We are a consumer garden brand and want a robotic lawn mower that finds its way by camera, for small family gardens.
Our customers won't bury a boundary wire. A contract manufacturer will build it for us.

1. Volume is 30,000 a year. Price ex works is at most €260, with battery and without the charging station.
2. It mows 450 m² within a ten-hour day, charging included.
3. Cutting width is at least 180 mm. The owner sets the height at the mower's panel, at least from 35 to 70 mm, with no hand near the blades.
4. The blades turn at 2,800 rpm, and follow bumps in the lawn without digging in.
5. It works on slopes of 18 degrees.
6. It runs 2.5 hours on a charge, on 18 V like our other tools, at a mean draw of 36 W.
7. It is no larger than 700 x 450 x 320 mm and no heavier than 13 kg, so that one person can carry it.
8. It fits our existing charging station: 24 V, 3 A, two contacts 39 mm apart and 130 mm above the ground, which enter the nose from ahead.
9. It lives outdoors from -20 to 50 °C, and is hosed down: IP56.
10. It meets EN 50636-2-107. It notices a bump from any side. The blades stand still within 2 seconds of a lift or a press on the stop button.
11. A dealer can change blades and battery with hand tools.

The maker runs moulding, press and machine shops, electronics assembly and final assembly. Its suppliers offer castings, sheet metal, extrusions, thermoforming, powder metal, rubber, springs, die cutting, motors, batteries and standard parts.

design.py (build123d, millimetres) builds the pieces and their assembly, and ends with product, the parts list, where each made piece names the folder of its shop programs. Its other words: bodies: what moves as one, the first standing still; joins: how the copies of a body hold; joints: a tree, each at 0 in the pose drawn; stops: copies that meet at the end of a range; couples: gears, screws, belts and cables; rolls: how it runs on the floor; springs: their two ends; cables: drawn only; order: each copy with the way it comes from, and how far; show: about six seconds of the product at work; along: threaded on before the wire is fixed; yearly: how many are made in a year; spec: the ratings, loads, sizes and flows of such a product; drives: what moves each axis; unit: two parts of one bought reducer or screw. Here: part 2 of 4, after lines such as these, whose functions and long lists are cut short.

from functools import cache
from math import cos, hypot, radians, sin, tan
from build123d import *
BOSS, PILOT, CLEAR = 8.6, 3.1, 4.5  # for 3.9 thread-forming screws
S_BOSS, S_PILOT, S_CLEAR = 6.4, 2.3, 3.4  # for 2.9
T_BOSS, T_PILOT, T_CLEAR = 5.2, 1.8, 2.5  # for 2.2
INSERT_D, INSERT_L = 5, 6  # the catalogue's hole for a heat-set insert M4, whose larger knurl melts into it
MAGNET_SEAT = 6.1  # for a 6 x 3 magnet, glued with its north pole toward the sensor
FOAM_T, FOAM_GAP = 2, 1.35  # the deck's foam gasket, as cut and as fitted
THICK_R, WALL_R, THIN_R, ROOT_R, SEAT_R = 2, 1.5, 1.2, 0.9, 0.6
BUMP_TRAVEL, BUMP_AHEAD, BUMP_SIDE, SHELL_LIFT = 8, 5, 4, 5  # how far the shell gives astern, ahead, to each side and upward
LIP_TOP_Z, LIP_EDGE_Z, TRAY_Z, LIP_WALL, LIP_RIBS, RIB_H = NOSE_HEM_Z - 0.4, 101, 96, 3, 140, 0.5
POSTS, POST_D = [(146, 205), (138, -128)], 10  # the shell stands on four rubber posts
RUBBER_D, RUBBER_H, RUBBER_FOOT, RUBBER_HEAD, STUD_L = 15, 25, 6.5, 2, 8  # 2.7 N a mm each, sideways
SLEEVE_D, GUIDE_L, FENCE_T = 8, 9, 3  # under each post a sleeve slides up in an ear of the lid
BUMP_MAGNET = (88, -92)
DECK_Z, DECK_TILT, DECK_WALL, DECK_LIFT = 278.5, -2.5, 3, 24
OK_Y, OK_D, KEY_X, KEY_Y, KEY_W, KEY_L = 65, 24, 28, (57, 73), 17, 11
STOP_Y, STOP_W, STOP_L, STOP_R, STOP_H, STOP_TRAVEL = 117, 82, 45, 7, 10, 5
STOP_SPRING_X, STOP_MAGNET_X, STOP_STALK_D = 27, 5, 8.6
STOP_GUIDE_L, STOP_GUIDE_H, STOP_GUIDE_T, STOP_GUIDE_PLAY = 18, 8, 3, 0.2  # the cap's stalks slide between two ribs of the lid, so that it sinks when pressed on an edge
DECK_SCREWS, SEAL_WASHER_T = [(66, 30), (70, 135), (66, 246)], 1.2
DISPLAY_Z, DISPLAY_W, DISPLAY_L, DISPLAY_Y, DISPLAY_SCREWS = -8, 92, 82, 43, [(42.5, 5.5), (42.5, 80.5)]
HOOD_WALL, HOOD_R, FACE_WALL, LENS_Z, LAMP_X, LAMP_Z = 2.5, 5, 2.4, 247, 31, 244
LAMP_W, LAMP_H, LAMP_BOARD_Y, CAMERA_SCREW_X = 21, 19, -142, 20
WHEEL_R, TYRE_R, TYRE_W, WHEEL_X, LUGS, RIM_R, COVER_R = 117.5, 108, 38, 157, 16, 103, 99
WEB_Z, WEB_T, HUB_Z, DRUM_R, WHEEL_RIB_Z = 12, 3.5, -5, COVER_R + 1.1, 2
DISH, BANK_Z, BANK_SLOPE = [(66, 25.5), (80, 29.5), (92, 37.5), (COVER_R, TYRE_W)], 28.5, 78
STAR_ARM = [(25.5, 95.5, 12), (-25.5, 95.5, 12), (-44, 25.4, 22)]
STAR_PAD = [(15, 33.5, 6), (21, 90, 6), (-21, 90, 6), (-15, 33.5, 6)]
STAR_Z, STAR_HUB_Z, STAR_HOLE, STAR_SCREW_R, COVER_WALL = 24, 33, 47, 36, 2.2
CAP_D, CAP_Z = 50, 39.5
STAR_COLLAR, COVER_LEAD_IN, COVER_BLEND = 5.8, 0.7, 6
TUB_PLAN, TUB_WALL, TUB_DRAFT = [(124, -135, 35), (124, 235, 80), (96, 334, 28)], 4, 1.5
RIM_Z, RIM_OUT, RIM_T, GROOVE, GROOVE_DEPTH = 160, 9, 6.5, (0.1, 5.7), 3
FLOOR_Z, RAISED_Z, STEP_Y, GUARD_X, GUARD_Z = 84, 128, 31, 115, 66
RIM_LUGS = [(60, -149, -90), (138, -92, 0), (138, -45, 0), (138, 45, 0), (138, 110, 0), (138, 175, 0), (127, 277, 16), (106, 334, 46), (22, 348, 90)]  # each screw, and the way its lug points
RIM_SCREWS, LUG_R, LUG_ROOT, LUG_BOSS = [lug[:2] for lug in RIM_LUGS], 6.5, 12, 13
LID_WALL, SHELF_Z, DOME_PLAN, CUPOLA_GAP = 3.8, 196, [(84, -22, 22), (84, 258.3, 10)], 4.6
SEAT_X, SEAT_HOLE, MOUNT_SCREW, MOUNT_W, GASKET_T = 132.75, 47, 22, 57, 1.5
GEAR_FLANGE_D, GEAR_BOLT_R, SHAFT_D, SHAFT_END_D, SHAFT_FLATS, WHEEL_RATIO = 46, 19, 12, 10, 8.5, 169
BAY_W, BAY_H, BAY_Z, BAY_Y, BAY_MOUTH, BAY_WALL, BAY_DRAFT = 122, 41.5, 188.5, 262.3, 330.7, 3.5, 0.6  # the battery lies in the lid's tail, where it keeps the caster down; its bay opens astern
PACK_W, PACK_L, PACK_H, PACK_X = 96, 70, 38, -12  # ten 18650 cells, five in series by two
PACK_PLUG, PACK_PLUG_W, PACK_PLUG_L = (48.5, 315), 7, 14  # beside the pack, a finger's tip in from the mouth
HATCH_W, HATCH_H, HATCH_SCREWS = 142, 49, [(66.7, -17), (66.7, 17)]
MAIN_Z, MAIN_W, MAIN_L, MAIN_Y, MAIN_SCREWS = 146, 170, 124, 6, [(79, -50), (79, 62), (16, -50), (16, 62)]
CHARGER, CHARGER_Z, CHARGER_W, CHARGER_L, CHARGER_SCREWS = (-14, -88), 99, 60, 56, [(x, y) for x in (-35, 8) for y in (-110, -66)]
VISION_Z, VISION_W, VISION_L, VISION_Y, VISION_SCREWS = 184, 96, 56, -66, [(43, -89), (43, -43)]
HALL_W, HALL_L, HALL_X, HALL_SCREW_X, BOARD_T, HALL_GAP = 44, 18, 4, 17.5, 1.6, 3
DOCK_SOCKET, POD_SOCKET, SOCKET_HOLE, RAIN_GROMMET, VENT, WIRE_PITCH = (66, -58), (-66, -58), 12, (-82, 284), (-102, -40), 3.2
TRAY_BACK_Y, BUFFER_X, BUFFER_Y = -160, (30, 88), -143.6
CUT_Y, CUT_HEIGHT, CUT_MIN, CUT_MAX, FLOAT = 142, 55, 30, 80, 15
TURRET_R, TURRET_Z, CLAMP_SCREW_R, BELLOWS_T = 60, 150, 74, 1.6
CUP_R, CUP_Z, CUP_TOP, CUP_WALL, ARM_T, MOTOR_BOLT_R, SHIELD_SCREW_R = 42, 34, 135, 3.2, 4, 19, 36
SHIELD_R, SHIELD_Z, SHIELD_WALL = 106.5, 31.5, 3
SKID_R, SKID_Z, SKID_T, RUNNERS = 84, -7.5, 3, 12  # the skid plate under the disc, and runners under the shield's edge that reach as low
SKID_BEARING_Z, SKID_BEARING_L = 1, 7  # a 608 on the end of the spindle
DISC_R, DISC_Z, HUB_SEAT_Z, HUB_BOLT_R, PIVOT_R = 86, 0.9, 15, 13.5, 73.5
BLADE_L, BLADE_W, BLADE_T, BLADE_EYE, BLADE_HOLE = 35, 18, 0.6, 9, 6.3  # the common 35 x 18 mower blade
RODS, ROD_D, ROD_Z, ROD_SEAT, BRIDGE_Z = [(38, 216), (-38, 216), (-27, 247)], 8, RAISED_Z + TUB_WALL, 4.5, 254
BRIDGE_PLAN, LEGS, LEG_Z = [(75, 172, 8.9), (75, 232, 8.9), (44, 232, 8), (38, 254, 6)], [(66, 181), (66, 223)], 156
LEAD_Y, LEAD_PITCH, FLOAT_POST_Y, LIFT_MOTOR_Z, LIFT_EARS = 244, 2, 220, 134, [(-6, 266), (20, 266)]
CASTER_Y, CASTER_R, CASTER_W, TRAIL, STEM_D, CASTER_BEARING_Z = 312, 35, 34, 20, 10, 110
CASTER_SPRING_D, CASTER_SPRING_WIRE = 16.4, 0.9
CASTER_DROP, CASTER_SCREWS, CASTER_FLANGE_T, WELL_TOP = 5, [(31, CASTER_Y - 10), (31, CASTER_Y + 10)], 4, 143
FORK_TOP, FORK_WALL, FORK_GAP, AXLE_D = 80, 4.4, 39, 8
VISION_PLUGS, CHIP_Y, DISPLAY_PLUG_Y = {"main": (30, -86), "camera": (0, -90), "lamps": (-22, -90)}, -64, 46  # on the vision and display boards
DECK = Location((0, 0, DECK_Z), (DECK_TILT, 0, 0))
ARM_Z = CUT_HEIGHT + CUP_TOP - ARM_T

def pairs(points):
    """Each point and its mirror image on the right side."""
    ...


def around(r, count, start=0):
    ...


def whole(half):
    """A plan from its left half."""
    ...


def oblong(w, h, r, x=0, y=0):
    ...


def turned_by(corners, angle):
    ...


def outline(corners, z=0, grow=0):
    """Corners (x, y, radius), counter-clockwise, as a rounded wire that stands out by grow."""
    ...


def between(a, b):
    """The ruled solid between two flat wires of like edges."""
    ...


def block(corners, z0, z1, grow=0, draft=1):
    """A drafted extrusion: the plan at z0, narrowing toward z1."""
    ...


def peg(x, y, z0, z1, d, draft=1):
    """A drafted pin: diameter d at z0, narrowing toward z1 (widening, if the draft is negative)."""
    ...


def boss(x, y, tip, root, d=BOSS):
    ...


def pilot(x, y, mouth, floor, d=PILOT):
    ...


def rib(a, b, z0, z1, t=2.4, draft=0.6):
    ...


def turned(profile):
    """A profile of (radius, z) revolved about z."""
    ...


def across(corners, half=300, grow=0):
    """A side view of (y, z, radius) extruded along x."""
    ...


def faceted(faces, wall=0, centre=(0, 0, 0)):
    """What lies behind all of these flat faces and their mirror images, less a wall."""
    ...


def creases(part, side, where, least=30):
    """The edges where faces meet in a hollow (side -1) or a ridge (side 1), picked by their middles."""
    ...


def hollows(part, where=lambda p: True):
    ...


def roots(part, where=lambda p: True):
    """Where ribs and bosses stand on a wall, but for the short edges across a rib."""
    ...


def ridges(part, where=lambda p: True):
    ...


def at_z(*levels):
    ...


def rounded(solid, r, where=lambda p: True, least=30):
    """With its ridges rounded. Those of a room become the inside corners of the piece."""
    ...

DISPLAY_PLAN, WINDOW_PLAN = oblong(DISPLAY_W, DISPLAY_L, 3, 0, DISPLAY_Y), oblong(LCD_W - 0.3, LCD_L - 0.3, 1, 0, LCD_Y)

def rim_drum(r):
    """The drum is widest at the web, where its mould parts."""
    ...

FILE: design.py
def make_tyre():
    middle, inside = TYRE_W / 2, DRUM_R
    lug = [(-6, TYRE_R - 1.5, 0), (6, TYRE_R - 1.5, 0), (1.9, WHEEL_R, 1.2), (-1.9, WHEEL_R, 1.2)]
    with BuildPart() as tyre:
        add(turned([(inside + 0.15, 0), (TYRE_R - 0.3, 0), (TYRE_R, middle), (TYRE_R - 0.3, TYRE_W), (inside + 0.3, TYRE_W), (inside + 0.3, TYRE_W - 1.6), *rim_drum(RIM_R)[::-1], (inside + 0.15, 1.2)]))
        add([block(turned_by(lug, 180 * k / LUGS), middle, TYRE_W * (k % 2), draft=1) for k in range(2 * LUGS)])
    return tyre.part


STAR_PLAN = [corner for k in range(3) for corner in turned_by(STAR_ARM, 120 * k)]


def pads(z0, z1, grow=0, draft=1):
    return [block(turned_by(STAR_PAD, 120 * k), z0, z1, grow, draft) for k in range(3)]


def cover_body(wall=0, blend=0):
    """The dish with a bank along the star, the star's pocket and its three pads, or the room behind it, whose slopes are blended."""
    foot = WEB_Z + WEB_T - wall
    dish = turned([(0, foot), (COVER_R + 0.3 - wall, foot), *((r - wall * (1 if r == COVER_R else 0), z - wall * 1.05) for r, z in DISH[::-1]), (0, DISH[0][1] - wall * 1.05)])
    dish = (dish.fillet(blend, [e for e in dish.edges().filter_by(GeomType.CIRCLE) if e.radius < DISH[2][0] + 1]) if blend else dish).rotate(Axis.Z, 90)
    bank = block(STAR_PLAN, BANK_Z - wall * 1.05, DISH[0][1] - wall * 1.05 - 0.5, 1, -BANK_SLOPE) & peg(0, 0, foot, TYRE_W, 2 * DISH[1][0], 0)
    dish = (dish + bank - block(STAR_PLAN, STAR_Z - wall, TYRE_W + 2, 0.5 + wall, -1)).solid()
    dish = dish.fillet(blend, creases(dish, -1, lambda p: p.Z > STAR_Z - wall + 0.5, 3)) if blend else dish
    return dish.fuse(*pads(TYRE_W - wall, STAR_Z - wall - 1, -wall, -1))


def make_wheel_cover():
    with BuildPart() as cover:
        add(cover_body())
        # A lead-in that clears the root of the wheel's drum, and round corners under the star and behind
        chamfer(ridges(cover, at_z(WEB_Z + WEB_T)), COVER_LEAD_IN)
        fillet(hollows(cover, at_z(STAR_Z)), SEAT_R)
        add(rounded(cover_body(COVER_WALL, COVER_BLEND), THIN_R, lambda p: p.Z > WEB_Z + WEB_T), mode=Mode.SUBTRACT)
        add([peg(0, 0, 10, 30, 40, 0), *(peg(x, y, 10, 30, BOSS + 0.8, 0) for x, y in around(STAR_SCREW_R, 3, 30))], mode=Mode.SUBTRACT)
    return cover.part


def star_body(wall=0):
    arm = faceted([((0, 95, TYRE_W), (0, -0.06, 1)), ((23, 95, TYRE_W), (0.2, -0.08, 1)), ((0, -3, 0), (0, -1, 0))], wall)
    return arm.fuse(arm.rotate(Axis.Z, 120), arm.rotate(Axis.Z, 240)) & block(STAR_PLAN, STAR_Z - wall, TYRE_W + 2, -wall * 0.7, 1)


def make_wheel_star():
    seat = WEB_Z + WEB_T
    with BuildPart() as star:
        add(star_body())
        add(pads(TYRE_W - 0.3, STAR_HUB_Z - 0.6, 1.6, -8))
        add(star_body(COVER_WALL), mode=Mode.SUBTRACT)
        add(pads(TYRE_W, STAR_Z, 0.2, -1), mode=Mode.SUBTRACT)
        add(peg(0, 0, STAR_HUB_Z, STAR_HUB_Z - STAR_COLLAR, CAP_D + 3))
        add([peg(0, 0, STAR_HUB_Z, TYRE_W, CAP_D + 0.6, -5), peg(0, 0, STAR_Z, TYRE_W, STAR_HOLE, 0.55)], mode=Mode.SUBTRACT)
        add([boss(x, y, seat, 34, BOSS - 0.6) & (star_body(COVER_WALL / 2) + peg(0, 0, 10, STAR_Z, 90)) for x, y in around(STAR_SCREW_R, 3, 30)])
        add([pilot(x, y, seat, seat + 12) for x, y in around(STAR_SCREW_R, 3, 30)], mode=Mode.SUBTRACT)
    return star.part


HOOK_R, HOOK_Z, BARB = STAR_HOLE / 2 - 0.2, STAR_HUB_Z - STAR_COLLAR + 0.15, 0.7


def make_wheel_cap():
    r, leg, catch = CAP_D / 2, HOOK_R, HOOK_Z
    with BuildPart() as cap:
        add(turned([(0, CAP_Z), (r - 0.8, CAP_Z), (r - 0.15, CAP_Z - 0.8), (r, STAR_HUB_Z), (leg, STAR_HUB_Z), (leg, catch), (leg + BARB, catch - BARB), (leg + BARB, catch - 1), (leg - 0.2, catch - 2.9),
                    (leg - 1.2, catch - 2.9), (leg - 1.5, CAP_Z - 2.2), (0, CAP_Z - 2.2)]))
        add([rib(a, b, catch - 3, STAR_HUB_Z, 18) for a, b in zip(around(18, 6), around(26, 6))], mode=Mode.SUBTRACT)  # six hooks stay; their sloping backs let it be prised off
    return cap.part


# ---------------------------------------------------------------- chassis: all of it
SQUEEZED = GASKET_T - 0.33  # a rubber gasket as fitted
MOUNT_X = SEAT_X + SQUEEZED
BOSS_TOP = ROD_Z + 11  # of the bosses on the raised floor
MOUNT_HOLES = [(a * MOUNT_SCREW, b * MOUNT_SCREW) for a in (1, -1) for b in (1, -1)]
CLAMP_HOLES = around(CLAMP_SCREW_R, 4, 45)
BOARD_SCREWS = [(x, y, MAIN_Z) for x, y in pairs(MAIN_SCREWS)] + [(x, y, CHARGER_Z) for x, y in CHARGER_SCREWS]
ROD_SOCKET = ROD_D / 2 + 0.12  # the rods line up with their bearings, and the cutter's overhang keeps them against one side of their sockets
CASTER_BOARD = Location((0, CASTER_Y, WELL_TOP + 8.5))  # both of its sensors lie over the stem
LUGS_AT = [Location((s * x, y, 0), (0, 0, 90 + s * (way - 90))) for x, y, way in RIM_LUGS for s in (1, -1)]  # x points outward
CASTER_BOARD_SCREWS = [(CASTER_BOARD * Pos(x, 0)).position for x in (HALL_SCREW_X, -HALL_SCREW_X)]


def outward(s, x):
    """A frame on the axle at distance x from the middle, with z pointing out of side s and y up."""
    return Plane((s * x, 0, WHEEL_R), x_dir=(0, s, 0), z_dir=(s, 0, 0)).location


def tub_body(wall=0):
    """The tub's outside, or its room: low round the axle, raised over blades and caster."""
    step = across([(STEP_Y - wall - 0.6, 60, 0), (400, 60, 0), (400, RAISED_Z + wall, 0), (STEP_Y - wall + 1.2, RAISED_Z + wall, 3 + wall)])
    turret = peg(0, CUT_Y, RAISED_Z - 1, TURRET_Z + 15, 2 * (TURRET_R + wall))
    well = peg(0, CASTER_Y, RAISED_Z - 1, WELL_TOP + wall * 0.9, 20.5 + wall * 1.8)  # for the top of the caster's stem
    body = rounded(block(whole(TUB_PLAN), RIM_Z + bool(wall), FLOOR_Z + wall, -wall, TUB_DRAFT) - step, 2 * THICK_R - wall / 2, lambda p: p.Z < RIM_Z - 1)
    return rounded(body - [turret, rounded(well, THIN_R, lambda p: p.Z > RAISED_Z)], THIN_R, at_z(RAISED_Z + wall))


def rim_lug(z0, z1):
    """It widens into the flange."""
    return block([(LUG_R, -4.5, 5), (LUG_R, 4.5, 5), (-7.5, LUG_ROOT, 0), (-7.5, -LUG_ROOT, 0)], z0, z1, draft=1.5)


def tub_lug():
    """With the boss of a rim screw, and a gusset to the wall."""
    with BuildPart() as lug:
        add([rim_lug(RIM_Z, RIM_Z - TUB_WALL), boss(0, 0, RIM_Z - LUG_BOSS, RIM_Z - 1, BOSS - 0.4), rib((-2, 0), (-16.5, 0), RIM_Z - 1, RIM_Z - LUG_BOSS + 1, 2.8)])
        fillet(roots(lug), ROOT_R)
    return lug.part


def seat_bore(s):
    return outward(s, SEAT_X) * peg(0, 0, 1, -17, SEAT_HOLE + 0.4, 0.6)


def make_tub():
    plan, floor, under, lug = whole(TUB_PLAN), FLOOR_Z + TUB_WALL, RIM_Z - RIM_T, tub_lug()
    clamp_holes, guard = [(x, CUT_Y + y) for x, y in CLAMP_HOLES], whole([(GUARD_X, -20, 0), (GUARD_X, CUT_Y + GUARD_X, GUARD_X - 1)])
    with BuildPart() as tub:
        add(tub_body())
        # The rim, whose underside slopes for the mould's slides
        add(Solid.make_loft([outline(plan, RIM_Z, RIM_OUT), outline(plan, under + 0.4, RIM_OUT - 0.2), outline(plan, under, -2)], ruled=True) - peg(0, CUT_Y, 140, 170, 150, 0))
        fillet(hollows(tub), THICK_R)
        # Buffers: when the rubber posts have met their fences and given 1 more, the comb meets these, so that a knock goes straight into the tub
        add([rib((s * x, -131.6), (s * x, BUFFER_Y), under + 1, TRAY_Z - 4, 3.8) for x in BUFFER_X for s in (1, -1)])
        # Guard round the blades, and seats of the two gearmotors
        add(block(guard, RAISED_Z + 1, GUARD_Z, 1.9, 0.75) - block(guard, RAISED_Z + 2, GUARD_Z - 1, -1.9, -0.75) - block(oblong(300, 100, 0, 0, STEP_Y - 53), 60, 140, draft=0))
        add([outward(s, SEAT_X) * boss(0, 0, 0, -12, MOUNT_W - 3.4) for s in (1, -1)])
        fillet(roots(tub), ROOT_R)
        add([outward(s, SEAT_X) * boss(x, y, SQUEEZED, -12) for x, y in MOUNT_HOLES for s in (1, -1)] + [at * lug for at in LUGS_AT])
        fillet(roots(tub, lambda p: RIM_Z - LUG_BOSS + 2 < p.Z < under + 0.35 and -141 < p.Y < 320), ROOT_R)
        add([tub_body(TUB_WALL), peg(0, CUT_Y, TURRET_Z, RIM_Z + 2, 146, 0)], mode=Mode.SUBTRACT)
        chamfer(tub.faces().sort_by(Axis.Z)[-1].inner_wires().edges(), 0.8)  # a lead-in for the lid's lip
        # Ribs in the floors, fences that keep the cables off the cutting unit, and a seat under the lift motor
        ribs = [((TURRET_R + 2, CUT_Y), (121, CUT_Y)), ((56, 113), (121, 80)), ((58, 162), (121, 188)), ((31, 88), (50, 34))]
        add([rib((s * a[0], a[1]), (s * b[0], b[1]), ROD_Z - 1, ROD_Z + 10, 2.8) for a, b in ribs for s in (1, -1)]
            + [rib((-108, 284), (108, 284), ROD_Z - 1, ROD_Z + 10, 2.8), rib((0, 284), (0, CASTER_Y - 12), ROD_Z - 1, ROD_Z + 7, 2.8)])
        add([rib((x, CUT_Y - 16), (x, CUT_Y + 16), ROD_Z - 1, RIM_Z - 2, 2.8) for x in (92, -92)] + [rib((-12, LEAD_Y + y), (26, LEAD_Y + y), ROD_Z - 1, LIFT_MOTOR_Z, 2.8) for y in (-9, 9)])
        add([rib((s * 48, -88), (s * 120, -88), floor - 1, floor + 22, 2.8) for s in (1, -1)] + [rib((-120, -28), (120, -28), floor - 1, floor + 22, 2.8)]
            + [rib((x, -119), (x, -132), floor - 1, floor + 30, 2.8) for x in (-30, 0, 30)] + [rib((x, -28), (x, STEP_Y - 2), floor - 1, floor + 21, 2.8) for x in (-20, 0, 20)])
        # Bosses for the caster's housing, for bellows clamp, lift and boards, and for the guide rods
        add([boss(x, y, RAISED_Z + 12.5, ROD_Z - 1, BOSS - 0.4) for x, y in pairs(CASTER_SCREWS)])
        on_floor = [(x, y, TURRET_Z + BELLOWS_T) for x, y in clamp_holes] + [(x, y, BOSS_TOP) for x, y in LIFT_EARS] + [(x, y, LEG_Z) for x, y in pairs(LEGS)]
        add([boss(x, y, z, ROD_Z - 1) for x, y, z in on_floor] + [boss(x, y, ROD_Z + ROD_SEAT, ROD_Z - 1, ROD_D + 5.5) for x, y in RODS])
        add([rib(a, b, ROD_Z - 1, LEG_Z - 2, 2.8) for a, b in zip(pairs(LEGS[:1]), pairs(LEGS[1:]))] + [rib((x, y), (x * 1.22, y), ROD_Z - 1, LEG_Z - 4, 2.8) for x, y in pairs(LEGS)])
        towers, feet = [(x, y) for x, y in pairs(MAIN_SCREWS) if y < STEP_Y], [ROD_Z if z > ROD_Z else floor for _, _, z in BOARD_SCREWS]
        add([boss(*p, foot - 1, S_BOSS) for p, foot in zip(BOARD_SCREWS, feet)] + [peg(x, y, ROD_Z, floor - 1, 11, -2) for x, y in towers])
        fillet(roots(tub, lambda p: abs(p.X) < 120.5 and -132 < p.Y < CASTER_Y + 18 and floor - 1 < p.Z < LEG_Z - 9), ROOT_R)
        add([boss(*p, ROD_Z - 1, T_BOSS) for p in CASTER_BOARD_SCREWS] + [rib((s * 12, CASTER_Y), (s * HALL_SCREW_X, CASTER_Y), ROD_Z - 1, WELL_TOP + 1, 3.6) for s in (1, -1)])  # for the caster's Hall board
        # Groove of the rim seal, bores of the seats, sockets for the guide rods, and pilots
        groove = block(plan, RIM_Z, RIM_Z - GROOVE_DEPTH, GROOVE[1], 2) - block(plan, RIM_Z + 1, RIM_Z - GROOVE_DEPTH - 1, GROOVE[0], -2)
        add([rounded(groove, SEAT_R, at_z(RIM_Z - GROOVE_DEPTH)), seat_bore(1), seat_bore(-1)], mode=Mode.SUBTRACT)
        socket = turned([(0, 0), (ROD_SOCKET, 0), (ROD_SOCKET, ROD_SEAT - 0.5), (ROD_SOCKET + 0.5, ROD_SEAT), (0, ROD_SEAT)])
        add([outward(s, SEAT_X) * pilot(x, y, SQUEEZED, -10.5) for x, y in MOUNT_HOLES for s in (1, -1)]
            + [pilot(x, y, RAISED_Z, RAISED_Z + 10.5) for x, y in pairs(CASTER_SCREWS)] + [pilot(*p, p.Z - 6, T_PILOT) for p in CASTER_BOARD_SCREWS]
            + [peg(x, y, ROD_Z - 3, FLOOR_Z - 1, 5, -2) for x, y in towers] + [pilot(*p, foot - 0.5, S_PILOT + 0.05) for p, foot in zip(BOARD_SCREWS, feet)]
            + [pilot(x, y, z, ROD_Z - 1.5) for x, y, z in on_floor] + [Pos(x, y, ROD_Z) * socket for x, y in RODS]
            + [pilot(x, y, RIM_Z, RIM_Z - LUG_BOSS + 2.5) for x, y in pairs(RIM_SCREWS)], mode=Mode.SUBTRACT)
    return tub.part


def make_rim_seal():
    """It stands a fifth proud of its groove, and narrows to a crest that takes 1.8 N a mm."""
    plan, middle = whole(TUB_PLAN), sum(GROOVE) / 2
    with BuildPart() as seal:
        add(block(plan, 0, GROOVE_DEPTH * 1.25, middle + 2, 18))
        add(block(plan, 0, GROOVE_DEPTH * 1.25, middle - 2, -18), mode=Mode.SUBTRACT)
    return seal.part


def over_deck(z):
    return DECK * Solid.make_box(400, 600, 80, Plane((-200, -150, z)))


def lid_body(wall=0):
    """A shelf, a dome under the deck, and on that a cupola for the lift's rods."""
    shelf = block(whole(TUB_PLAN), RIM_Z - wall, SHELF_Z - wall, -TUB_WALL - wall, 2)
    dome = block(whole(DOME_PLAN), SHELF_Z - wall - 1, 270, 3 - wall, 1.5) - over_deck(-DECK_LIFT - wall)
    cupola = block(whole(BRIDGE_PLAN), 232, 280, LID_WALL + 2 - wall, 1.5) - over_deck(-CUPOLA_GAP - wall)
    return Part() + [rounded(step, 2 * THICK_R - wall / 2, lambda p: p.Z > z) for step, z in ((shelf, RIM_Z + 1), (dome, SHELF_Z + 1), (cupola, 233))]


def on_lid(x, y):
    """Where a place under the deck lies on the lid's top."""
    return (DECK * Pos(x, y, -DECK_LIFT)).position


SHELF_UNDER = SHELF_Z - LID_WALL
STOP_BOARD = Location((0, on_lid(0, STOP_Y).Y, round(on_lid(0, STOP_Y).Z - LID_WALL - HALL_GAP, 1)), (0, 180, 0))
HALL_BOARDS = [STOP_BOARD, *(Location((x, y, SHELF_UNDER - HALL_GAP), (0, 180, 90 if x > 0 else 0)) for x, y in pairs([BUMP_MAGNET]))]  # the left pair of sensors lies along y, the right along x
HALL_SCREWS = [(at * Pos(x, 0)).position for at in HALL_BOARDS for x in (HALL_SCREW_X, -HALL_SCREW_X)]
BAY = Plane((0, BAY_MOUTH, BAY_Z), x_dir=(-1, 0, 0), z_dir=(0, 1, 0)).location  # in the mouth: z points astern, y up
BAY_PLAN, BAY_L, BAY_UNDER = oblong(BAY_W, BAY_H, 0), BAY_MOUTH - BAY_Y, BAY_Z - BAY_H / 2 - BAY_WALL
PACK = Location((PACK_X, BAY_MOUTH, BAY_Z - BAY_H / 2), (-BAY_DRAFT, 0, 0)) * Pos(0, PACK_L / 2 - BAY_L + 0.1)  # it lies on the bay's drafted floor
PACK_PLUG_PLAN = oblong(PACK_PLUG_W, PACK_PLUG_L, 0.5)


def bay_walls():
    """With a pillar for the hatch's screws on each side of the mouth; drafted up outside the lid, and down inside it."""
    room, pillar = lid_body(LID_WALL / 2), HATCH_SCREWS[1][1] + 4
    walls = [(oblong(BAY_W + 2 * BAY_WALL, BAY_L + 9, 1, 0, (BAY_Y + BAY_MOUTH + 1) / 2), BAY_Z + HATCH_H / 2, BAY_UNDER), (oblong(HATCH_W, 16, 1, 0, BAY_MOUTH - 3), BAY_Z + pillar, BAY_Z - pillar)]
    walls = [part for plan, top, under in walls for part in (block(plan, RIM_Z + 1, top, 0.4, 0.75) - room, block(plan, top, under, 0.3, 0.75) & room)]
    return walls[0] + walls[1:] - BAY * block(oblong(200, 100, 0), 0, 20, draft=0)


def bay_rooms():
    """What the mould's slide forms: the bay, less a rail beside the pack, and the pilots and a pocket in each pillar."""
    rail = block(oblong(3.6, 14, 0, -PACK_X - PACK_W / 2 - 2, -BAY_H / 2), -BAY_L - 1, -24, draft=BAY_DRAFT)
    pockets = [block(oblong(3.6, 24, 1.5, s * HATCH_SCREWS[0][0]), 0, -9) for s in (1, -1)]
    return [BAY * room for room in (rounded(block(BAY_PLAN, 0, -BAY_L, draft=BAY_DRAFT) - rail, ROOT_R, lambda p: p.Z < -1), *pockets, *(pilot(x, y, 0, -9) for x, y in pairs(HATCH_SCREWS)))]


def post_ear(x, y):
    """The left one: a plate with the guide of a sleeve, and a fence that ends the post's travel on three sides."""
    top, r, t = RIM_Z + LID_WALL, RUBBER_D / 2, FENCE_T
    front, back, inner = y - r - BUMP_AHEAD - t / 2, y + r + BUMP_TRAVEL + t / 2, x - r - BUMP_SIDE - t / 2 + 0.25
    plate = block([(x + r + 2, front - 3, 9), (x + r + 2, back + 3, 6), (x - 44, back + 3, 2), (x - 44, front - 3, 2)], RIM_Z, top, draft=2)
    fences = [rib((x + 3, end), (x - 32, end), top - 1, top + RUBBER_H - RUBBER_HEAD - 1, t) for end in (front, back)]
    return plate + [*fences, rib((inner, front), (inner, back), top - 1, top + RUBBER_H, t), boss(x, y, top - GUIDE_L, RIM_Z + 1, SLEEVE_D + 5)]


def make_lid():
    plan, flange = whole(TUB_PLAN), RIM_Z + LID_WALL
    with BuildPart() as lid:
        add(lid_body())
        add(block(plan, RIM_Z, flange, RIM_OUT, 2))
        fillet(hollows(lid, lambda p: p.Z < SHELF_Z + 1), THICK_R)
        fillet(hollows(lid), THIN_R)
        add(block(plan, RIM_Z, RIM_Z - 3, -TUB_WALL - 0.3, 2))  # lip that locates it in the tub
        fillet(hollows(lid), ROOT_R)
        add([at * rim_lug(RIM_Z, flange) for at in LUGS_AT])
        # Two gussets beside each screw, but for the four at the tail; an ear for each rubber post
        add([at * between(outline(oblong(24, 2.6, 0, -12, y), flange - 1), outline(oblong(3, 2.2, 0, -22.4, y), flange + 15)) for at in LUGS_AT[:-4] for y in (6, -6)])
        add([ear for x, y in POSTS for left in [post_ear(x, y)] for ear in (left, left.mirror(Plane.YZ))])
        fillet(roots(lid), SEAT_R)
        add(lid_body(LID_WALL), mode=Mode.SUBTRACT)
        add(bay_walls())
        fillet(roots(lid, lambda p: abs(p.X) < HATCH_W / 2 + 1 and p.Y > BAY_Y - 5 and RIM_Z + 1 < p.Z < 220), ROOT_R)
        add(bay_rooms(), mode=Mode.SUBTRACT)
        # Ribs, a prop under the keys, bosses for the boards, spigots for the stop springs, guides for the stop cap
        add([rib((s * 84.5, y), (s * 117, y), SHELF_UNDER + 1, SHELF_UNDER - 14, 2.6) for y in (10, 45, 80, 115, 150, 185, 220) for s in (1, -1)])
        add([rib((-83, y), (83, y), on_lid(0, y).Z - 2, on_lid(0, y).Z - 14, 2.6) for y in (10, 143)])
        prop, board_z = on_lid(0, OK_Y), (DECK * Pos(0, OK_Y + 1.4, DISPLAY_Z - BOARD_T)).position.Z
        add(rib((-KEY_X - 4, prop.Y), (KEY_X + 4, prop.Y), prop.Z - 1, board_z - 0.1, 2.6))
        add([boss(*p, p.Z + HALL_GAP + 1, T_BOSS) for p in HALL_SCREWS] + [boss(x, y, VISION_Z, SHELF_UNDER + 1, S_BOSS - 0.4) for x, y in pairs(VISION_SCREWS)])
        fillet(roots(lid, lambda p: abs(p.X) < 116.5 and -126 < p.Y < 255 and p.Z > RIM_Z + 10), ROOT_R)
        add([DECK * (peg(x, STOP_Y, -DECK_LIFT - 1, -DECK_LIFT + 4, 8.2, 5) - peg(x, STOP_Y, -DECK_LIFT + 4, -DECK_LIFT - 1, 4.4, 5)) for x in (STOP_SPRING_X, -STOP_SPRING_X)])
        beside = (STOP_STALK_D + STOP_GUIDE_T) / 2 + STOP_GUIDE_PLAY
        add([DECK * rib((-STOP_GUIDE_L / 2, y), (STOP_GUIDE_L / 2, y), -DECK_LIFT - 1, -DECK_LIFT + STOP_GUIDE_H, STOP_GUIDE_T, 1 - DECK_TILT) for y in (STOP_Y + beside, STOP_Y - beside)])
        add([pilot(*p, p.Z + 5.5, T_PILOT) for p in HALL_SCREWS] + [pilot(x, y, VISION_Z, VISION_Z + 9, S_PILOT) for x, y in pairs(VISION_SCREWS)], mode=Mode.SUBTRACT)
        # Holes for screws, sleeves, sockets, the display's lead, a grommet and the vent
        holes = [(x, y, CLEAR) for x, y in pairs(RIM_SCREWS)] + [(*tuple(on_lid(x, y))[:2], CLEAR + 0.2) for x, y in pairs(DECK_SCREWS)]
        holes += [(*RAIN_GROMMET, 9), (*VENT, 9), (*DOCK_SOCKET, SOCKET_HOLE), (*POD_SOCKET, SOCKET_HOLE)]
        add([peg(x, y, RIM_Z - 1, 270, d, 0) for x, y, d in holes] + [peg(x, y, flange, flange - GUIDE_L, SLEEVE_D + 0.25, -0.55) for x, y in pairs(POSTS)], mode=Mode.SUBTRACT)
        add([block(oblong(26, 12, 5, 0, DISPLAY_PLUG_Y), 185, 270, draft=0), Pos(PACK_PLUG) * block(PACK_PLUG_PLAN, BAY_UNDER - 1, BAY_UNDER + 6, 0.15, 0)], mode=Mode.SUBTRACT)
    return lid.part


DECK_GASKET = [oblong(DISPLAY_W + 2 * by, DISPLAY_L + 2 * by, 3 + by, 0, DISPLAY_Y) for by in (4.6, -0.4)]


def frame(outside, inside, t):
    with BuildPart() as gasket:
        add(block(outside, 0, t, draft=0))
        add(block(inside, 0, t, draft=0), mode=Mode.SUBTRACT)
    return gasket.part


def make_deck_gasket():
    return frame(*DECK_GASKET, FOAM_T)


HATCH_PLAN, HATCH_T, HATCH_FOAM_T, HATCH_GAP, HATCH_RIB, HATCH_RIB_Y = oblong(HATCH_W, HATCH_H, 6), 3.2, 3, 2, 6.5, 15
HATCH_GASKET = [oblong(BAY_W + 2 * by, BAY_H + 2 * by, 1 + by) for by in (3.5, 0.1)]


def make_hatch():
    """Two ribs keep it flat between its screws; it stops the pack."""
    top = HATCH_GAP + HATCH_T
    with BuildPart() as hatch:
        add(block(HATCH_PLAN, HATCH_GAP, top, draft=2))
        add([between(outline(oblong(124, 2.6, 0, 0, y), top - 1), outline(oblong(70, 2.2, 0, 0, y), top + HATCH_RIB)) for y in (HATCH_RIB_Y, -HATCH_RIB_Y)])
        add([peg(x, y, HATCH_GAP + 1, 0, 8) - block(HATCH_GASKET[0], 0, HATCH_GAP, 0.6, 0) for x, y in pairs(HATCH_SCREWS)])  # these set the gasket's squeeze
        add([peg(x, y, 0, top, CLEAR, 0) for x, y in pairs(HATCH_SCREWS)], mode=Mode.SUBTRACT)
    return hatch.part

def make_hatch_gasket():
    return frame(*HATCH_GASKET, HATCH_FOAM_T)


PAD_PLAN, PAD_T = oblong(60, 30, 5), 4


def make_battery_pad():
    with BuildPart() as pad:
        add(block(PAD_PLAN, 0, PAD_T, draft=0))
    return pad.part


MOUNT_T, SNOUT_Z, WHEEL_BEARING_Z, MOTOR_GASKET_D = 3.6, 16, 4, MOUNT_W - 3.8


def make_motor_mount():
    """Centres the gearbox, and holds a 6901 bearing and a 12 x 25 x 5 lip seal."""
    with BuildPart() as mount:
        add(block(oblong(MOUNT_W, MOUNT_W, 5.5), 0, MOUNT_T, draft=2))
        add(peg(0, 0, 1, SNOUT_Z, 30.2))
        add([rib(a, b, 1, 9, 2.4) for a, b in zip(around(13.5, 4, 45), around(27, 4, 45))])
        add(turned([(0, 0), (11.4, 0), (11.05, 0.4), (11.05, 2), (10.4, 2), (10.4, WHEEL_BEARING_Z), (11.97, WHEEL_BEARING_Z), (11.97, WHEEL_BEARING_Z + 6), (12.3, WHEEL_BEARING_Z + 6.4),
                    (12.42, WHEEL_BEARING_Z + 6.4), (12.48, SNOUT_Z - 0.5), (12.9, SNOUT_Z), (0, SNOUT_Z)]), mode=Mode.SUBTRACT)
        add([rib(a, b, WHEEL_BEARING_Z, WHEEL_BEARING_Z + 6.4, 5.6, -0.6) for a, b in zip(around(9, 8), around(12.05, 8))], mode=Mode.SUBTRACT)  # eight lands grip the bearing
        add([peg(x, y, 0, MOUNT_T, CLEAR, 0) for x, y in MOUNT_HOLES + around(GEAR_BOLT_R, 4)], mode=Mode.SUBTRACT)
        add([peg(x, y, 0, SQUEEZED, 8.2, 0) for x, y in around(GEAR_BOLT_R, 4)], mode=Mode.SUBTRACT)  # an O-ring 5 x 1.5 round each screw of the gearbox
    return mount.part


def make_motor_gasket():
    with BuildPart() as gasket:
        with BuildSketch():
            Circle(MOTOR_GASKET_D / 2)
            Circle(SEAT_HOLE / 2, mode=Mode.SUBTRACT)
        extrude(amount=GASKET_T)
    return gasket.part


# ---------------------------------------------------------------- cutting unit: all of it
SHIELD_HOLES, MOTOR_HOLES, HUB_HOLES = around(SHIELD_SCREW_R, 4, 45), around(MOTOR_BOLT_R, 4), around(HUB_BOLT_R, 3, 60)
BUSH_D, BUSH_L, BUSH_TOP = 15, 45, CUP_TOP + 19  # LM8LUU
SLEEVES = [(x, y - CUT_Y) for x, y in RODS[:2]]
KEEPERS = pairs([(RODS[0][0] - 12.5, RODS[0][1] - CUT_Y)])  # a washer laps the rim of each bearing
CUP_FLOOR = CUP_Z + 3.5
NOTCH_Z = CUP_TOP - 8  # the notch's floor holds the motor's lead over the clamp ring at the lowest cut


def cup_body(wall=0):
    return peg(0, 0, CUP_Z + (CUP_FLOOR - CUP_Z) * wall / CUP_WALL, CUP_TOP + wall, 2 * (CUP_R - wall), -0.75)


def lead_notch(grow=0):
    return block(oblong(14, 12, 0, 0, -CUP_R), NOTCH_Z - grow, CUP_TOP + 1, grow, -4)


def make_cup():
    arm_z, post = CUP_TOP - ARM_T, FLOAT_POST_Y - CUT_Y
    with BuildPart() as cup:
        add(cup_body())
        add(block(whole([(42, 0, 0), (50, 66, 10), (50, 87, 11)]), CUP_TOP, arm_z, draft=2))
        fillet(hollows(cup, at_z(arm_z)), WALL_R)
        add([peg(x, y, CUP_TOP, z, BUSH_D + 6.4, 0.75) for x, y in SLEEVES for z in (BUSH_TOP - BUSH_L - 2, BUSH_TOP)])
        add([rib((s * 16, 40), (s * 16, 84), CUP_TOP - 1, CUP_TOP + 4, 3) for s in (1, -1)] + [boss(x, y, BUSH_TOP, CUP_TOP - 1, BOSS - 0.6) for x, y in KEEPERS])
        add([between(outline(oblong(3.2, 48, 0, x, y - 32), CUP_TOP - 1), outline(oblong(2.6, 4, 0, x, y - 10.4), BUSH_TOP - 1)) for x, y in SLEEVES])  # gussets
        fillet(hollows(cup, lambda p: at_z(arm_z)(p) or CUP_TOP - 0.1 < p.Z < BUSH_TOP - 4), ROOT_R)
        add(cup_body(CUP_WALL), mode=Mode.SUBTRACT)
        add([boss(x, y, CUP_Z + 13.5, CUP_FLOOR - 1) for x, y in SHIELD_HOLES])
        fillet(hollows(cup, lambda p: p.Z < CUP_Z + 13), THIN_R)
        seat = turned([(0, -BUSH_L - 6), (5, -BUSH_L - 6), (5, -BUSH_L), (BUSH_D / 2 - 0.04, -BUSH_L), (BUSH_D / 2 - 0.04, -0.5), (BUSH_D / 2 + 0.4, 0), (0, 0)])
        seat += [rib(a, b, -BUSH_L, 0, 5.6, -0.6) for a, b in zip(around(5, 6), around(BUSH_D / 2 + 0.3, 6))]  # six lands grip each bearing
        add([Pos(x, y, BUSH_TOP) * seat for x, y in SLEEVES] + [peg(0, post, arm_z, CUP_TOP, 9.6, 0), peg(0, 0, CUP_Z, CUP_FLOOR, 25.1, 0)]
            + [peg(x, y, CUP_Z, CUP_FLOOR, CLEAR, 0) for x, y in MOTOR_HOLES] + [pilot(x, y, CUP_Z, CUP_Z + 11) for x, y in SHIELD_HOLES]
            + [pilot(x, y, BUSH_TOP, CUP_TOP) for x, y in KEEPERS] + [lead_notch()], mode=Mode.SUBTRACT)
        # Groove of the motor's gasket, outside its screws
        add(turned([(22.6, CUP_FLOOR), (22.7, CUP_FLOOR - SQUEEZED), (27.5, CUP_FLOOR - SQUEEZED), (27.6, CUP_FLOOR)]), mode=Mode.SUBTRACT)
    return cup.part


BELLOWS_TOP, BELLOWS_FOLDS = TURRET_Z - CUT_HEIGHT, 6


def bellows_folds():
    """The inside of the folds, from the bottom up."""
    step = (BELLOWS_TOP - 2 - CUP_Z - 3) / (2 * BELLOWS_FOLDS - 1)
    return [(CUP_R + (13.5 if k % 2 else 2.5), CUP_Z + 3 + k * step) for k in range(2 * BELLOWS_FOLDS)]


def bead(r, z, high):
    return [(r + 0.9, z), (r + 0.6, z + high), (r - 0.6, z + high), (r - 0.9, z)]


def make_bellows():
    """Soft enough to stretch under the cutter's weight. A bead on each flange is squeezed by a fifth."""
    folds, top, foot = bellows_folds(), BELLOWS_TOP + BELLOWS_T - 0.3, CUP_Z - 0.3
    outside = [(r + 2.3, z) for r, z in folds]
    with BuildPart() as bellows:
        add(turned([(27, SHIELD_Z), (outside[0][0], SHIELD_Z), *outside, (outside[-1][0], BELLOWS_TOP), (TURRET_R + 4, BELLOWS_TOP), (TURRET_R + 4, top), *bead(TURRET_R + 1.7, top, 0.75),
                    (folds[-1][0], top), *folds[::-1], (folds[0][0], foot), *bead(CUP_R - 1.1, foot, 0.9), (27, foot)]))
        add([peg(x, y, SHIELD_Z, CUP_Z + 1, 7.6, 0) for x, y in SHIELD_HOLES], mode=Mode.SUBTRACT)
    return bellows.part


CLAMP_T = 3.4


def make_clamp_ring():
    """Its skirt keeps it flat between the screws."""
    r = TURRET_R + 5.4
    with BuildPart() as ring:
        add(turned([(CUP_R + 5, CLAMP_T), (CUP_R + 5.1, 0), (r, 0), (r + 0.15, -8), (r + 2.6, -8), (r + 2.8, CLAMP_T)]))
        add([block(turned_by(oblong(15, 14, 4, CLAMP_SCREW_R - 1.5), 45 + 90 * k), CLAMP_T, 0, draft=2) for k in range(4)])
        add([peg(x, y, 0, CLAMP_T, CLEAR, 0) for x, y in CLAMP_HOLES], mode=Mode.SUBTRACT)
    return ring.part


SHIELD_SEAT_Z = SHIELD_Z - 2.5


def make_shield():
    under, r = SHIELD_Z - SHIELD_WALL, SHIELD_R
    with BuildPart() as shield:
        add(turned([(20, SHIELD_Z), (r - 9, SHIELD_Z), (r - 1, SHIELD_Z - 8), (r, 4), (r - 2.8, 4), (r - 3.9, SHIELD_Z - 9.3), (r - 10.3, under), (22.8, under), (22.5, 17.5), (20.3, 17.5)]))
        add([peg(x, y, SHIELD_Z - 1, CUP_Z, 7.4) for x, y in SHIELD_HOLES])
        add(turned([(CUP_R - 0.4, under + 1), (CUP_R - 0.25, under - 8), (CUP_R + 1.85, under - 8), (CUP_R + 2, under + 1)]))  # backs the bead of the bellows
        add([rib(a, b, under + 1, under - 7, 2.2) for a, b in zip(around(CUP_R + 1, 8, 22.5), around(r - 10.5, 8, 22.5))])
        # Runners, by which the ground lifts the cutter before it meets the blades
        ring = turned([(r - 2.7, 5), (r - 0.2, 5), (r - 0.4, SKID_Z), (r - 2.5, SKID_Z)])
        add([ring & block(turned_by(oblong(12, 12, 0, r), 360 * k / RUNNERS), 6, SKID_Z - 1) for k in range(RUNNERS)])
        add([peg(x, y, under, CUP_Z, CLEAR, 0) + peg(x, y, under, SHIELD_SEAT_Z, 8.4, 0) for x, y in SHIELD_HOLES], mode=Mode.SUBTRACT)
    return shield.part


HUB_D, HUB_FLANGE_T, HUB_BARREL_D, HUB_TOP, HUB_SPIGOT_D, HUB_FOOT, SPINDLE_D, SET_SCREW_Z, HUB_CHAMFER = 36, 5, 20, 31, 14, 12, 8, 26, 0.5


def make_hub():
    c, r, top, neck = HUB_CHAMFER, SPINDLE_D / 2, HUB_SEAT_Z + HUB_FLANGE_T, SKID_BEARING_Z + SKID_BEARING_L  # the neck meets the skid bearing's inner ring
    with BuildPart() as hub:
        add(turned([(r, neck), (5.7, neck), (5.7, HUB_FOOT), (HUB_SPIGOT_D / 2 - c, HUB_FOOT), (HUB_SPIGOT_D / 2, HUB_FOOT + c), (HUB_SPIGOT_D / 2, HUB_SEAT_Z), (HUB_D / 2, HUB_SEAT_Z), (HUB_D / 2, top - c), (HUB_D / 2 - c, top),
                    (HUB_BARREL_D / 2, top), (HUB_BARREL_D / 2, HUB_TOP - c), (HUB_BARREL_D / 2 - c, HUB_TOP), (r + c, HUB_TOP), (r, HUB_TOP - c)]))
        add([*(peg(x, y, HUB_SEAT_Z, top, 4, 0) for x, y in HUB_HOLES), Plane.YZ * peg(0, SET_SCREW_Z, 0, HUB_BARREL_D, 4, 0)], mode=Mode.SUBTRACT)
    return hub.part


def make_skid_plate():
    """It turns freely, so that the ground can hold it still; the blade screws and their hex key pass through its three openings."""
    top, seat = SKID_Z + SKID_T, SKID_BEARING_Z
    with BuildPart() as plate:
        add(turned([(11.5, SKID_Z), (11.2, seat - 2.5), (9, seat - 2.5), (9, seat), (10.97, seat), (10.97, seat + SKID_BEARING_L - 0.5), (11.3, seat + SKID_BEARING_L), (13.8, seat + SKID_BEARING_L),
                    (14.1, top), (SKID_R, top), (SKID_R, top - 0.8), (SKID_R - 3, SKID_Z)]))
        add([rib(a, b, top - 1, seat + 0.5, 2.4) for a, b in zip(around(13, 6), around(33, 6))])
        add([peg(x, y, SKID_Z, top, 12, 0) for x, y in around(PIVOT_R, 3)], mode=Mode.SUBTRACT)
    return plate.part


def make_disc():
    t, pivots = 3.4, around(PIVOT_R, 3)
    with BuildPart() as disc:
        add(turned([(HUB_SPIGOT_D / 2 + 0.05, HUB_FOOT), (21, HUB_FOOT), (39, DISC_Z), (DISC_R, DISC_Z), (DISC_R - 0.2, 8), (DISC_R - 2.6, 8), (DISC_R - 2.8, DISC_Z + t), (40, DISC_Z + t), (22, HUB_SEAT_Z), (HUB_SPIGOT_D / 2 + 0.05, HUB_SEAT_Z)]))
        add([boss(x, y, 10.5, DISC_Z + 1, 2 * INSERT_D) for x, y in pivots])
        add([rib(a, b, DISC_Z + 2, 7.5, 2.4) for a, b in zip(around(38, 6, 30), around(DISC_R - 1.5, 6, 30))])
        add([pilot(x, y, DISC_Z, DISC_Z + INSERT_L + 1.2, INSERT_D) for x, y in pivots] + [peg(x, y, HUB_FOOT, HUB_SEAT_Z, CLEAR, 0) for x, y in HUB_HOLES], mode=Mode.SUBTRACT)
    return disc.part


BLADE_PLAN, BEVEL = oblong(BLADE_L, BLADE_W, 0.5, BLADE_L / 2 - BLADE_EYE), 22


def make_blade():
    """Both long edges cut."""
    with BuildPart() as blade:
        add(block(BLADE_PLAN, 0, BLADE_T, draft=0))
        add(across([(-BLADE_W / 2, 0, 0), (BLADE_W / 2, 0, 0), (0, BLADE_W / 2 * tan(radians(BEVEL)), 0)], 40), mode=Mode.INTERSECT)
        add(peg(0, 0, 0, BLADE_T, BLADE_HOLE, 0), mode=Mode.SUBTRACT)
    return blade.part


RELIEF = 1
BLADE_SCREW = [(0, -2.4), (4.6, -2.4), (5, -2), (5, 0), (3, 0), (3, DISC_Z), (1.55, DISC_Z), (1.55, DISC_Z + RELIEF), (2, DISC_Z + RELIEF), (2, DISC_Z + INSERT_L), (0, DISC_Z + INSERT_L)]
SOCKET_AF, SOCKET_DEPTH = 3, 1.8


def make_blade_screw():
    with BuildPart() as screw:
        add(turned(BLADE_SCREW))
        with BuildSketch(Plane.XY.offset(BLADE_SCREW[0][1])):
            RegularPolygon(SOCKET_AF / 2, 6, major_radius=False)
        extrude(amount=SOCKET_DEPTH, mode=Mode.SUBTRACT)
    return screw.part


CARRIAGE_T, NUT_SEAT, NUT_HOLES, HOME, HOME_POST = 3.4, 3.6, [(0, LEAD_Y + 8), (0, LEAD_Y - 8)], (-17, 235), 34


def make_carriage():
    """The cup's arm lies on it; the post lets the cup float up as far as the washer."""
    under, (rod_x, rod_y) = ARM_Z - CARRIAGE_T, RODS[2]
    with BuildPart() as carriage:
        add(block([(14, 213, 4), (14, 256, 4), (-36, 256, 6), (-36, 235, 6), (-20, 224, 4), (-14, 213, 4)], under, ARM_Z, draft=2))
        add([boss(0, FLOAT_POST_Y, ARM_Z + ARM_T + FLOAT, under + 1, 8.2), boss(rod_x, rod_y, ARM_Z + 16, under + 1, 13), boss(*HOME, ARM_Z + HOME_POST, under + 1, 9)])
        add([boss(x, y, ARM_Z + NUT_SEAT, under + 1, 6) for x, y in NUT_HOLES])
        add([pilot(0, FLOAT_POST_Y, ARM_Z + ARM_T + FLOAT, ARM_Z - 1), peg(rod_x, rod_y, under, ARM_Z + 16, ROD_D + 0.2, -0.55), peg(0, LEAD_Y, under, ARM_Z, 9, 0),
             *(peg(x, y, under, ARM_Z + NUT_SEAT, S_PILOT, 0) for x, y in NUT_HOLES), pilot(*HOME, ARM_Z + HOME_POST, ARM_Z + HOME_POST - 3, MAGNET_SEAT) + pilot(*HOME, ARM_Z + HOME_POST, ARM_Z, 4.8)], mode=Mode.SUBTRACT)
    return carriage.part


BRIDGE_T, LEG_FLOOR = 3, 3


def bridge_legs(wall=0):
    return [peg(x, y, LEG_Z + LEG_FLOOR * bool(wall), BRIDGE_Z + (BRIDGE_T + 1 if wall else 1), 13.6 - 2 * wall, -0.75) for x, y in pairs(LEGS)]


def make_bridge():
    """A web joins the two legs of each side, and a beam the front pair."""
    top = BRIDGE_Z + BRIDGE_T
    with BuildPart() as bridge:
        add(block(whole(BRIDGE_PLAN), top, BRIDGE_Z, 3, 0))  # trimmed to size once the roots are rounded
        add(bridge_legs() + [peg(x, y, BRIDGE_Z + 1, BRIDGE_Z - 3, ROD_D + 5) for x, y in RODS] + [peg(0, LEAD_Y, BRIDGE_Z + 1, BRIDGE_Z - 3, 10)])
        add([rib(a, b, LEG_Z + 4, BRIDGE_Z + 1, 1.7, -0.55) for a, b in zip(pairs(LEGS[:1]), pairs(LEGS[1:]))] + [rib(*pairs(LEGS[:1]), BRIDGE_Z + 1, BRIDGE_Z - 14, 2.6)])
        fillet(hollows(bridge, lambda p: p.Z > BRIDGE_Z - 13 or LEG_Z + 5 < p.Z < BRIDGE_Z - 15), THIN_R)
        add(block(whole(BRIDGE_PLAN), top, BRIDGE_Z - 2, 5, 0) - block(whole(BRIDGE_PLAN), top, BRIDGE_Z - 2, draft=2), mode=Mode.SUBTRACT)
        socket = turned([(0, -3), (ROD_SOCKET + 0.4, -3), (ROD_SOCKET, -2.6), (ROD_SOCKET, 1.4), (0, 1.4)])
        add(bridge_legs(2.6) + [Pos(x, y, BRIDGE_Z) * socket for x, y in RODS] + [peg(x, y, LEG_Z, LEG_Z + 5, CLEAR, 0) for x, y in pairs(LEGS)]
            + [peg(0, LEAD_Y, BRIDGE_Z - 3, top, 5.25, 0), peg(*HOME, BRIDGE_Z, top, 8.1, 0)], mode=Mode.SUBTRACT)
    return bridge.part


# ---------------------------------------------------------------- caster: all of it
FORK_BOSS_Z, STEM_FOOT, CHEEK_X = 96, 80, 23.2


def make_caster_housing():
    """The plain bearing is pressed into a straight seat from below, where the spring keeps it; a skirt shields spring and stem from grass."""
    seat, low, under, bore = CASTER_BEARING_Z + 1, FORK_BOSS_Z - 1, RAISED_Z - CASTER_FLANGE_T, STEM_D / 2 + 0.97
    with BuildPart() as housing:
        add([block(oblong(74, 32, 6), RAISED_Z, under, draft=2), peg(0, 0, under + 1, low, 28.6)])
        fillet(hollows(housing), WALL_R)
        add([between(outline(oblong(24, 2.8, 0, s * 23.5), under + 1), outline(oblong(1.5, 2.2, 0, s * 12.8), low + 4)) for s in (1, -1)])
        fillet(hollows(housing, lambda p: abs(p.Y) > 0.5), ROOT_R)
        add(turned([(0, low), (11.3, low), (11, seat), (bore + 0.4, seat), (bore, seat + 0.4), (bore, RAISED_Z), (0, RAISED_Z)]), mode=Mode.SUBTRACT)
        fillet(hollows(housing, at_z(seat)), WALL_R)
        pockets = turned([(8.8, seat + 3), (11.2, seat + 3), (11.4, RAISED_Z), (8.6, RAISED_Z)]) - [rib(a, b, seat, RAISED_Z, 2.6) for a, b in zip(around(7, 6), around(13, 6))]
        add([rounded(pocket, ROOT_R, lambda p: p.Z < RAISED_Z - 1) for pocket in pockets.solids()], mode=Mode.SUBTRACT)
        add([peg(x, y - CASTER_Y, under, RAISED_Z, CLEAR, 0) for x, y in pairs(CASTER_SCREWS)], mode=Mode.SUBTRACT)
    return housing.part


def make_fork():
    plate, x = FORK_TOP - 4, FORK_GAP / 2
    cheek = between(outline([(x - 0.4, -16, 1), (x + FORK_WALL - 0.2, -16, 1), (x + FORK_WALL - 0.2, 31, 1), (x - 0.4, 31, 1)], plate),
                    outline([(x + 0.1, TRAIL - 7, 1), (CHEEK_X - 0.2, TRAIL - 7, 1), (CHEEK_X - 0.2, TRAIL + 7, 1), (x + 0.1, TRAIL + 7, 1)], CASTER_R - 9))
    with BuildPart() as fork:
        add(block(oblong(2 * (x + FORK_WALL), 47.4, 1.2, 0, 7.5), plate, FORK_TOP, draft=2))
        add([cheek, cheek.mirror(Plane.YZ), boss(0, 0, FORK_BOSS_Z, FORK_TOP - 1, 17.6)])
        add([between(outline(turned_by(oblong(2.8, 15, 0, 0, 14), a), FORK_TOP - 1), outline(turned_by(oblong(2.4, 2.6, 0, 0, 8), a), FORK_BOSS_Z - 1)) for a in (0, 90, -90)])
        add([make_stem(), Plane.YZ * peg(TRAIL, CASTER_R, -30, 30, AXLE_D + 0.1, 0)], mode=Mode.SUBTRACT)
    return fork.part


def make_caster_wheel():
    r, w, hub = CASTER_R, CASTER_W / 2, FORK_GAP / 2 - 0.4
    tread = [(r - 4.5 * (1 - cos(radians(a))) - a / 150, w * sin(radians(a)) / sin(radians(60))) for a in (0, 15, 30, 45, 60)]
    half = [*tread, (tread[-1][0] - 1.6, w), (r - 4.5, 1.7), (7.6, 1.7), (7.3, hub), (AXLE_D / 2 + 0.7, hub), (AXLE_D / 2 + 0.28, hub - 0.5), (AXLE_D / 2 + 0.1, 0)]
    with BuildPart() as wheel:
        add(turned([*half, *((a, -b) for a, b in half[-2:0:-1])]))
        add([rib(a, b, 0, s * (w - 4), 2.4) for a, b in zip(around(6, 6), around(r - 3.2, 6)) for s in (1, -1)])
    return wheel.part


STEM_CLIP_Z, JOURNAL = RAISED_Z + CASTER_DROP, (STEM_D - 0.04) / 2  # the stem slides in its bearing; a spring pushes it out when the mower is lifted
STEM = [(4.5, STEM_FOOT + 0.5), (5, STEM_FOOT + 1), (5, FORK_BOSS_Z), (6.5, FORK_BOSS_Z), (6.5, CASTER_BEARING_Z), (JOURNAL, CASTER_BEARING_Z), (JOURNAL, STEM_CLIP_Z),
        (4.5, STEM_CLIP_Z), (4.5, STEM_CLIP_Z + 1.15), (JOURNAL, STEM_CLIP_Z + 1.15), (JOURNAL, STEM_CLIP_Z + 3), (4.5, STEM_CLIP_Z + 3.5)]
AXLE_CLIP = CHEEK_X + 0.3
AXLE = [(5.6, -AXLE_CLIP - 2), (6, -AXLE_CLIP - 1.6), (6, -AXLE_CLIP), (4, -AXLE_CLIP), (4, AXLE_CLIP), (3.5, AXLE_CLIP), (3.5, AXLE_CLIP + 0.95), (4, AXLE_CLIP + 0.95), (4, AXLE_CLIP + 2.5), (3.5, AXLE_CLIP + 3)]


def solid_of(profile):
    with BuildPart() as part:
        add(turned([(0, profile[0][1]), *profile, (0, profile[-1][1])]))
    return part.part


def make_stem():
    return solid_of(STEM)


def make_axle():
    return solid_of(AXLE)


CASTER_SPRING_L = CASTER_BEARING_Z - FORK_BOSS_Z


def make_caster_spring():
    return ring_of(CASTER_SPRING_D - 2 * CASTER_SPRING_WIRE, CASTER_SPRING_D, 0, CASTER_SPRING_L)


# ---------------------------------------------------------------- boards and their heat sink: all of them
def board(plan, holes):
    with BuildPart() as pcb:
        add(block(plan, 0, BOARD_T, draft=0))
        add([peg(x, y, 0, BOARD_T, d, 0) for x, y, d in holes], mode=Mode.SUBTRACT)
    return pcb.part


BOARDS = {"main": (oblong(MAIN_W, MAIN_L, 3, 0, MAIN_Y), [(x, y, 3.2) for x, y in pairs(MAIN_SCREWS)]),
          "charger": (oblong(CHARGER_W, CHARGER_L, 3, *CHARGER), [(x, y, 3.2) for x, y in CHARGER_SCREWS]),
          "vision": (oblong(VISION_W, VISION_L, 3, 0, VISION_Y), [(x, y, 3.2) for x, y in pairs(VISION_SCREWS)]),
          "display": (DISPLAY_PLAN, [(x, y, T_CLEAR) for x, y in pairs(DISPLAY_SCREWS)]),
          "lamp": (oblong(76, 22, 4, 0, LENS_Z), [(0, LENS_Z, 15), *((x, y, 3.2) for x, y in pairs([(CAMERA_SCREW_X, LENS_Z)]))]),
          "hall": (oblong(HALL_W, HALL_L, 2), [(x, y, T_CLEAR) for x, y in pairs([(HALL_SCREW_X, 0)])])}


def make_main_board():
    return board(*BOARDS["main"])


def make_charger_board():
    return board(*BOARDS["charger"])


def make_vision_board():
    return board(*BOARDS["vision"])


def make_display_board():
    return board(*BOARDS["display"])


def make_lamp_board():
    return board(*BOARDS["lamp"])


def make_hall_board():
    return board(*BOARDS["hall"])


CHIP_W, CHIP_H, SINK_W, SINK_L, SINK_H, SINK_FINS = 30, 3, 34, 30, 14, 7
SINK_PITCH = (SINK_W - 1.6) / (SINK_FINS - 1)
SINK = [(-SINK_W / 2, 0), (SINK_W / 2, 0)] + [(x + dx, z) for k in range(SINK_FINS) for x in [SINK_W / 2 - k * SINK_PITCH]
                                              for dx, z in ((0, 3.5), (0, SINK_H), (-1.6, SINK_H), (-1.6, 3.5))][1:-1]


def make_heat_sink():
    with BuildPart() as sink:
        with BuildSketch(Plane.YZ):
            Polygon(*SINK, align=None)
        extrude(amount=SINK_L / 2, both=True)
    return sink.part


# ---------------------------------------------------------------- bought parts, to their catalogue sizes
def ring_of(bore, outside, z0, z1):
    with BuildPart() as ring:
        add(turned([(bore / 2, z0), (outside / 2, z0), (outside / 2, z1), (bore / 2, z1)]))
    return ring.part


def make_tapping_screw(d, length):
    head, high = 0.95 * d, 0.83 * d
    with BuildPart() as screw:
        add(solid_of([(0.1 * d, -length), (d / 2, 0.8 * d - length), (d / 2, 0), (head, 0), (head, 0.58 * high), (0.66 * head, high)]))
        add([block(oblong(*size, 0), high, high - 0.45 * d, draft=0) for size in ((d, 0.22 * d), (0.22 * d, d))], mode=Mode.SUBTRACT)
    return screw.part


def with_socket(profile, af, depth):
    with BuildPart() as screw:
        add(solid_of(profile))
        with BuildSketch(Plane.XY.offset(profile[-1][1])):
            RegularPolygon(af / 2, 6, major_radius=False)
        extrude(amount=-depth, mode=Mode.SUBTRACT)
    return screw.part


def make_button_screw(length):
    return with_socket([(1.55, -length), (2, 0.5 - length), (2, 0), (3.8, 0), (3.8, 0.35), (3.3, 1.1), (1.6, 2.2)], 2.5, 1.3)


def make_set_screw():
    return with_socket([(1.55, -6), (2, -5.5), (2, 0)], 2, 2)


def make_wheel_nut():
    with BuildPart() as nut:
        with BuildSketch():
            RegularPolygon(6.5, 6, major_radius=False)
        extrude(amount=6.8)
        add(peg(0, 0, 6.8, 9.2, 12.2, 20))
        add(peg(0, 0, 0, 9.2, 8, 0), mode=Mode.SUBTRACT)
    return nut.part


def make_clip(groove, outside, t):
    with BuildPart() as clip:
        add(ring_of(groove, outside, 0, t))
        add(block(oblong(outside, 0.84 * groove, 0, outside / 2, 0), 0, t, draft=0), mode=Mode.SUBTRACT)
    return clip.part


def make_o_ring(bore, cord):
    with BuildPart() as ring:
        Torus((bore + cord) / 2, cord / 2)
    return ring.part


def make_lip_seal():
    """Its lip is stretched over the shaft, and its rubber jacket has the usual press allowance."""
    with BuildPart() as seal:
        add(turned([(6.5, 0), (12.6, 0), (12.6, 5), (6.5, 5), (5.6, 3.6), (5.6, 3)]))
    return seal.part


def make_gearbox():
    with BuildPart() as case:
        add(turned([(3, -50), (18, -50), (18, -10), (GEAR_FLANGE_D / 2, -10), (GEAR_FLANGE_D / 2, 0), (11, 0), (11, 1.5), (6.03, 1.5), (6.03, -12), (14, -12), (14, -46), (3, -46)]))
        add([peg(x, y, -7, 0, 4, 0) for x, y in around(GEAR_BOLT_R, 4)], mode=Mode.SUBTRACT)
    return case.part


SHOULDER_Z = WHEEL_X + HUB_Z - MOUNT_X
THREAD_Z = WHEEL_X + WEB_Z + WEB_T - 0.5 - MOUNT_X  # short of the hub's face, so that the nut clamps the hub


def make_gear_output():
    """Its shaft is 12 f7: the mount's bearing slides onto it, so that no press bears on the gears."""
    r, end = (SHAFT_D - 0.03) / 2, (SHAFT_END_D - 0.03) / 2
    with BuildPart() as shaft:
        add(solid_of([(4.8, -24.7), (4.8, -45), (13.9, -45), (13.9, -12.05), (r, -12.05), (r, SHOULDER_Z), (end, SHOULDER_Z), (end, THREAD_Z - 0.5), (end - 0.5, THREAD_Z), (4, THREAD_Z), (4, THREAD_Z + 12.3), (3.3, THREAD_Z + 13)]))
        add([block(oblong(4, 14, 0, s * (SHAFT_FLATS / 2 + 2), 0), SHOULDER_Z, THREAD_Z, draft=0) for s in (1, -1)], mode=Mode.SUBTRACT)
    return shaft.part


def make_wheel_stator():
    with BuildPart() as stator:
        add(turned([(0, -109), (18, -109), (18, -50), (2.03, -50), (2.03, -54), (9.3, -54), (9.3, -82), (2.03, -82), (2.03, -101), (0, -101)]))  # the last 20 are the brake
    return stator.part


def make_wheel_rotor():
    return solid_of([(2, -100.5), (2, -81.9), (9, -81.9), (9, -54.1), (2, -54.1), (2, -45.5), (4.5, -45.5), (4.5, -25)])
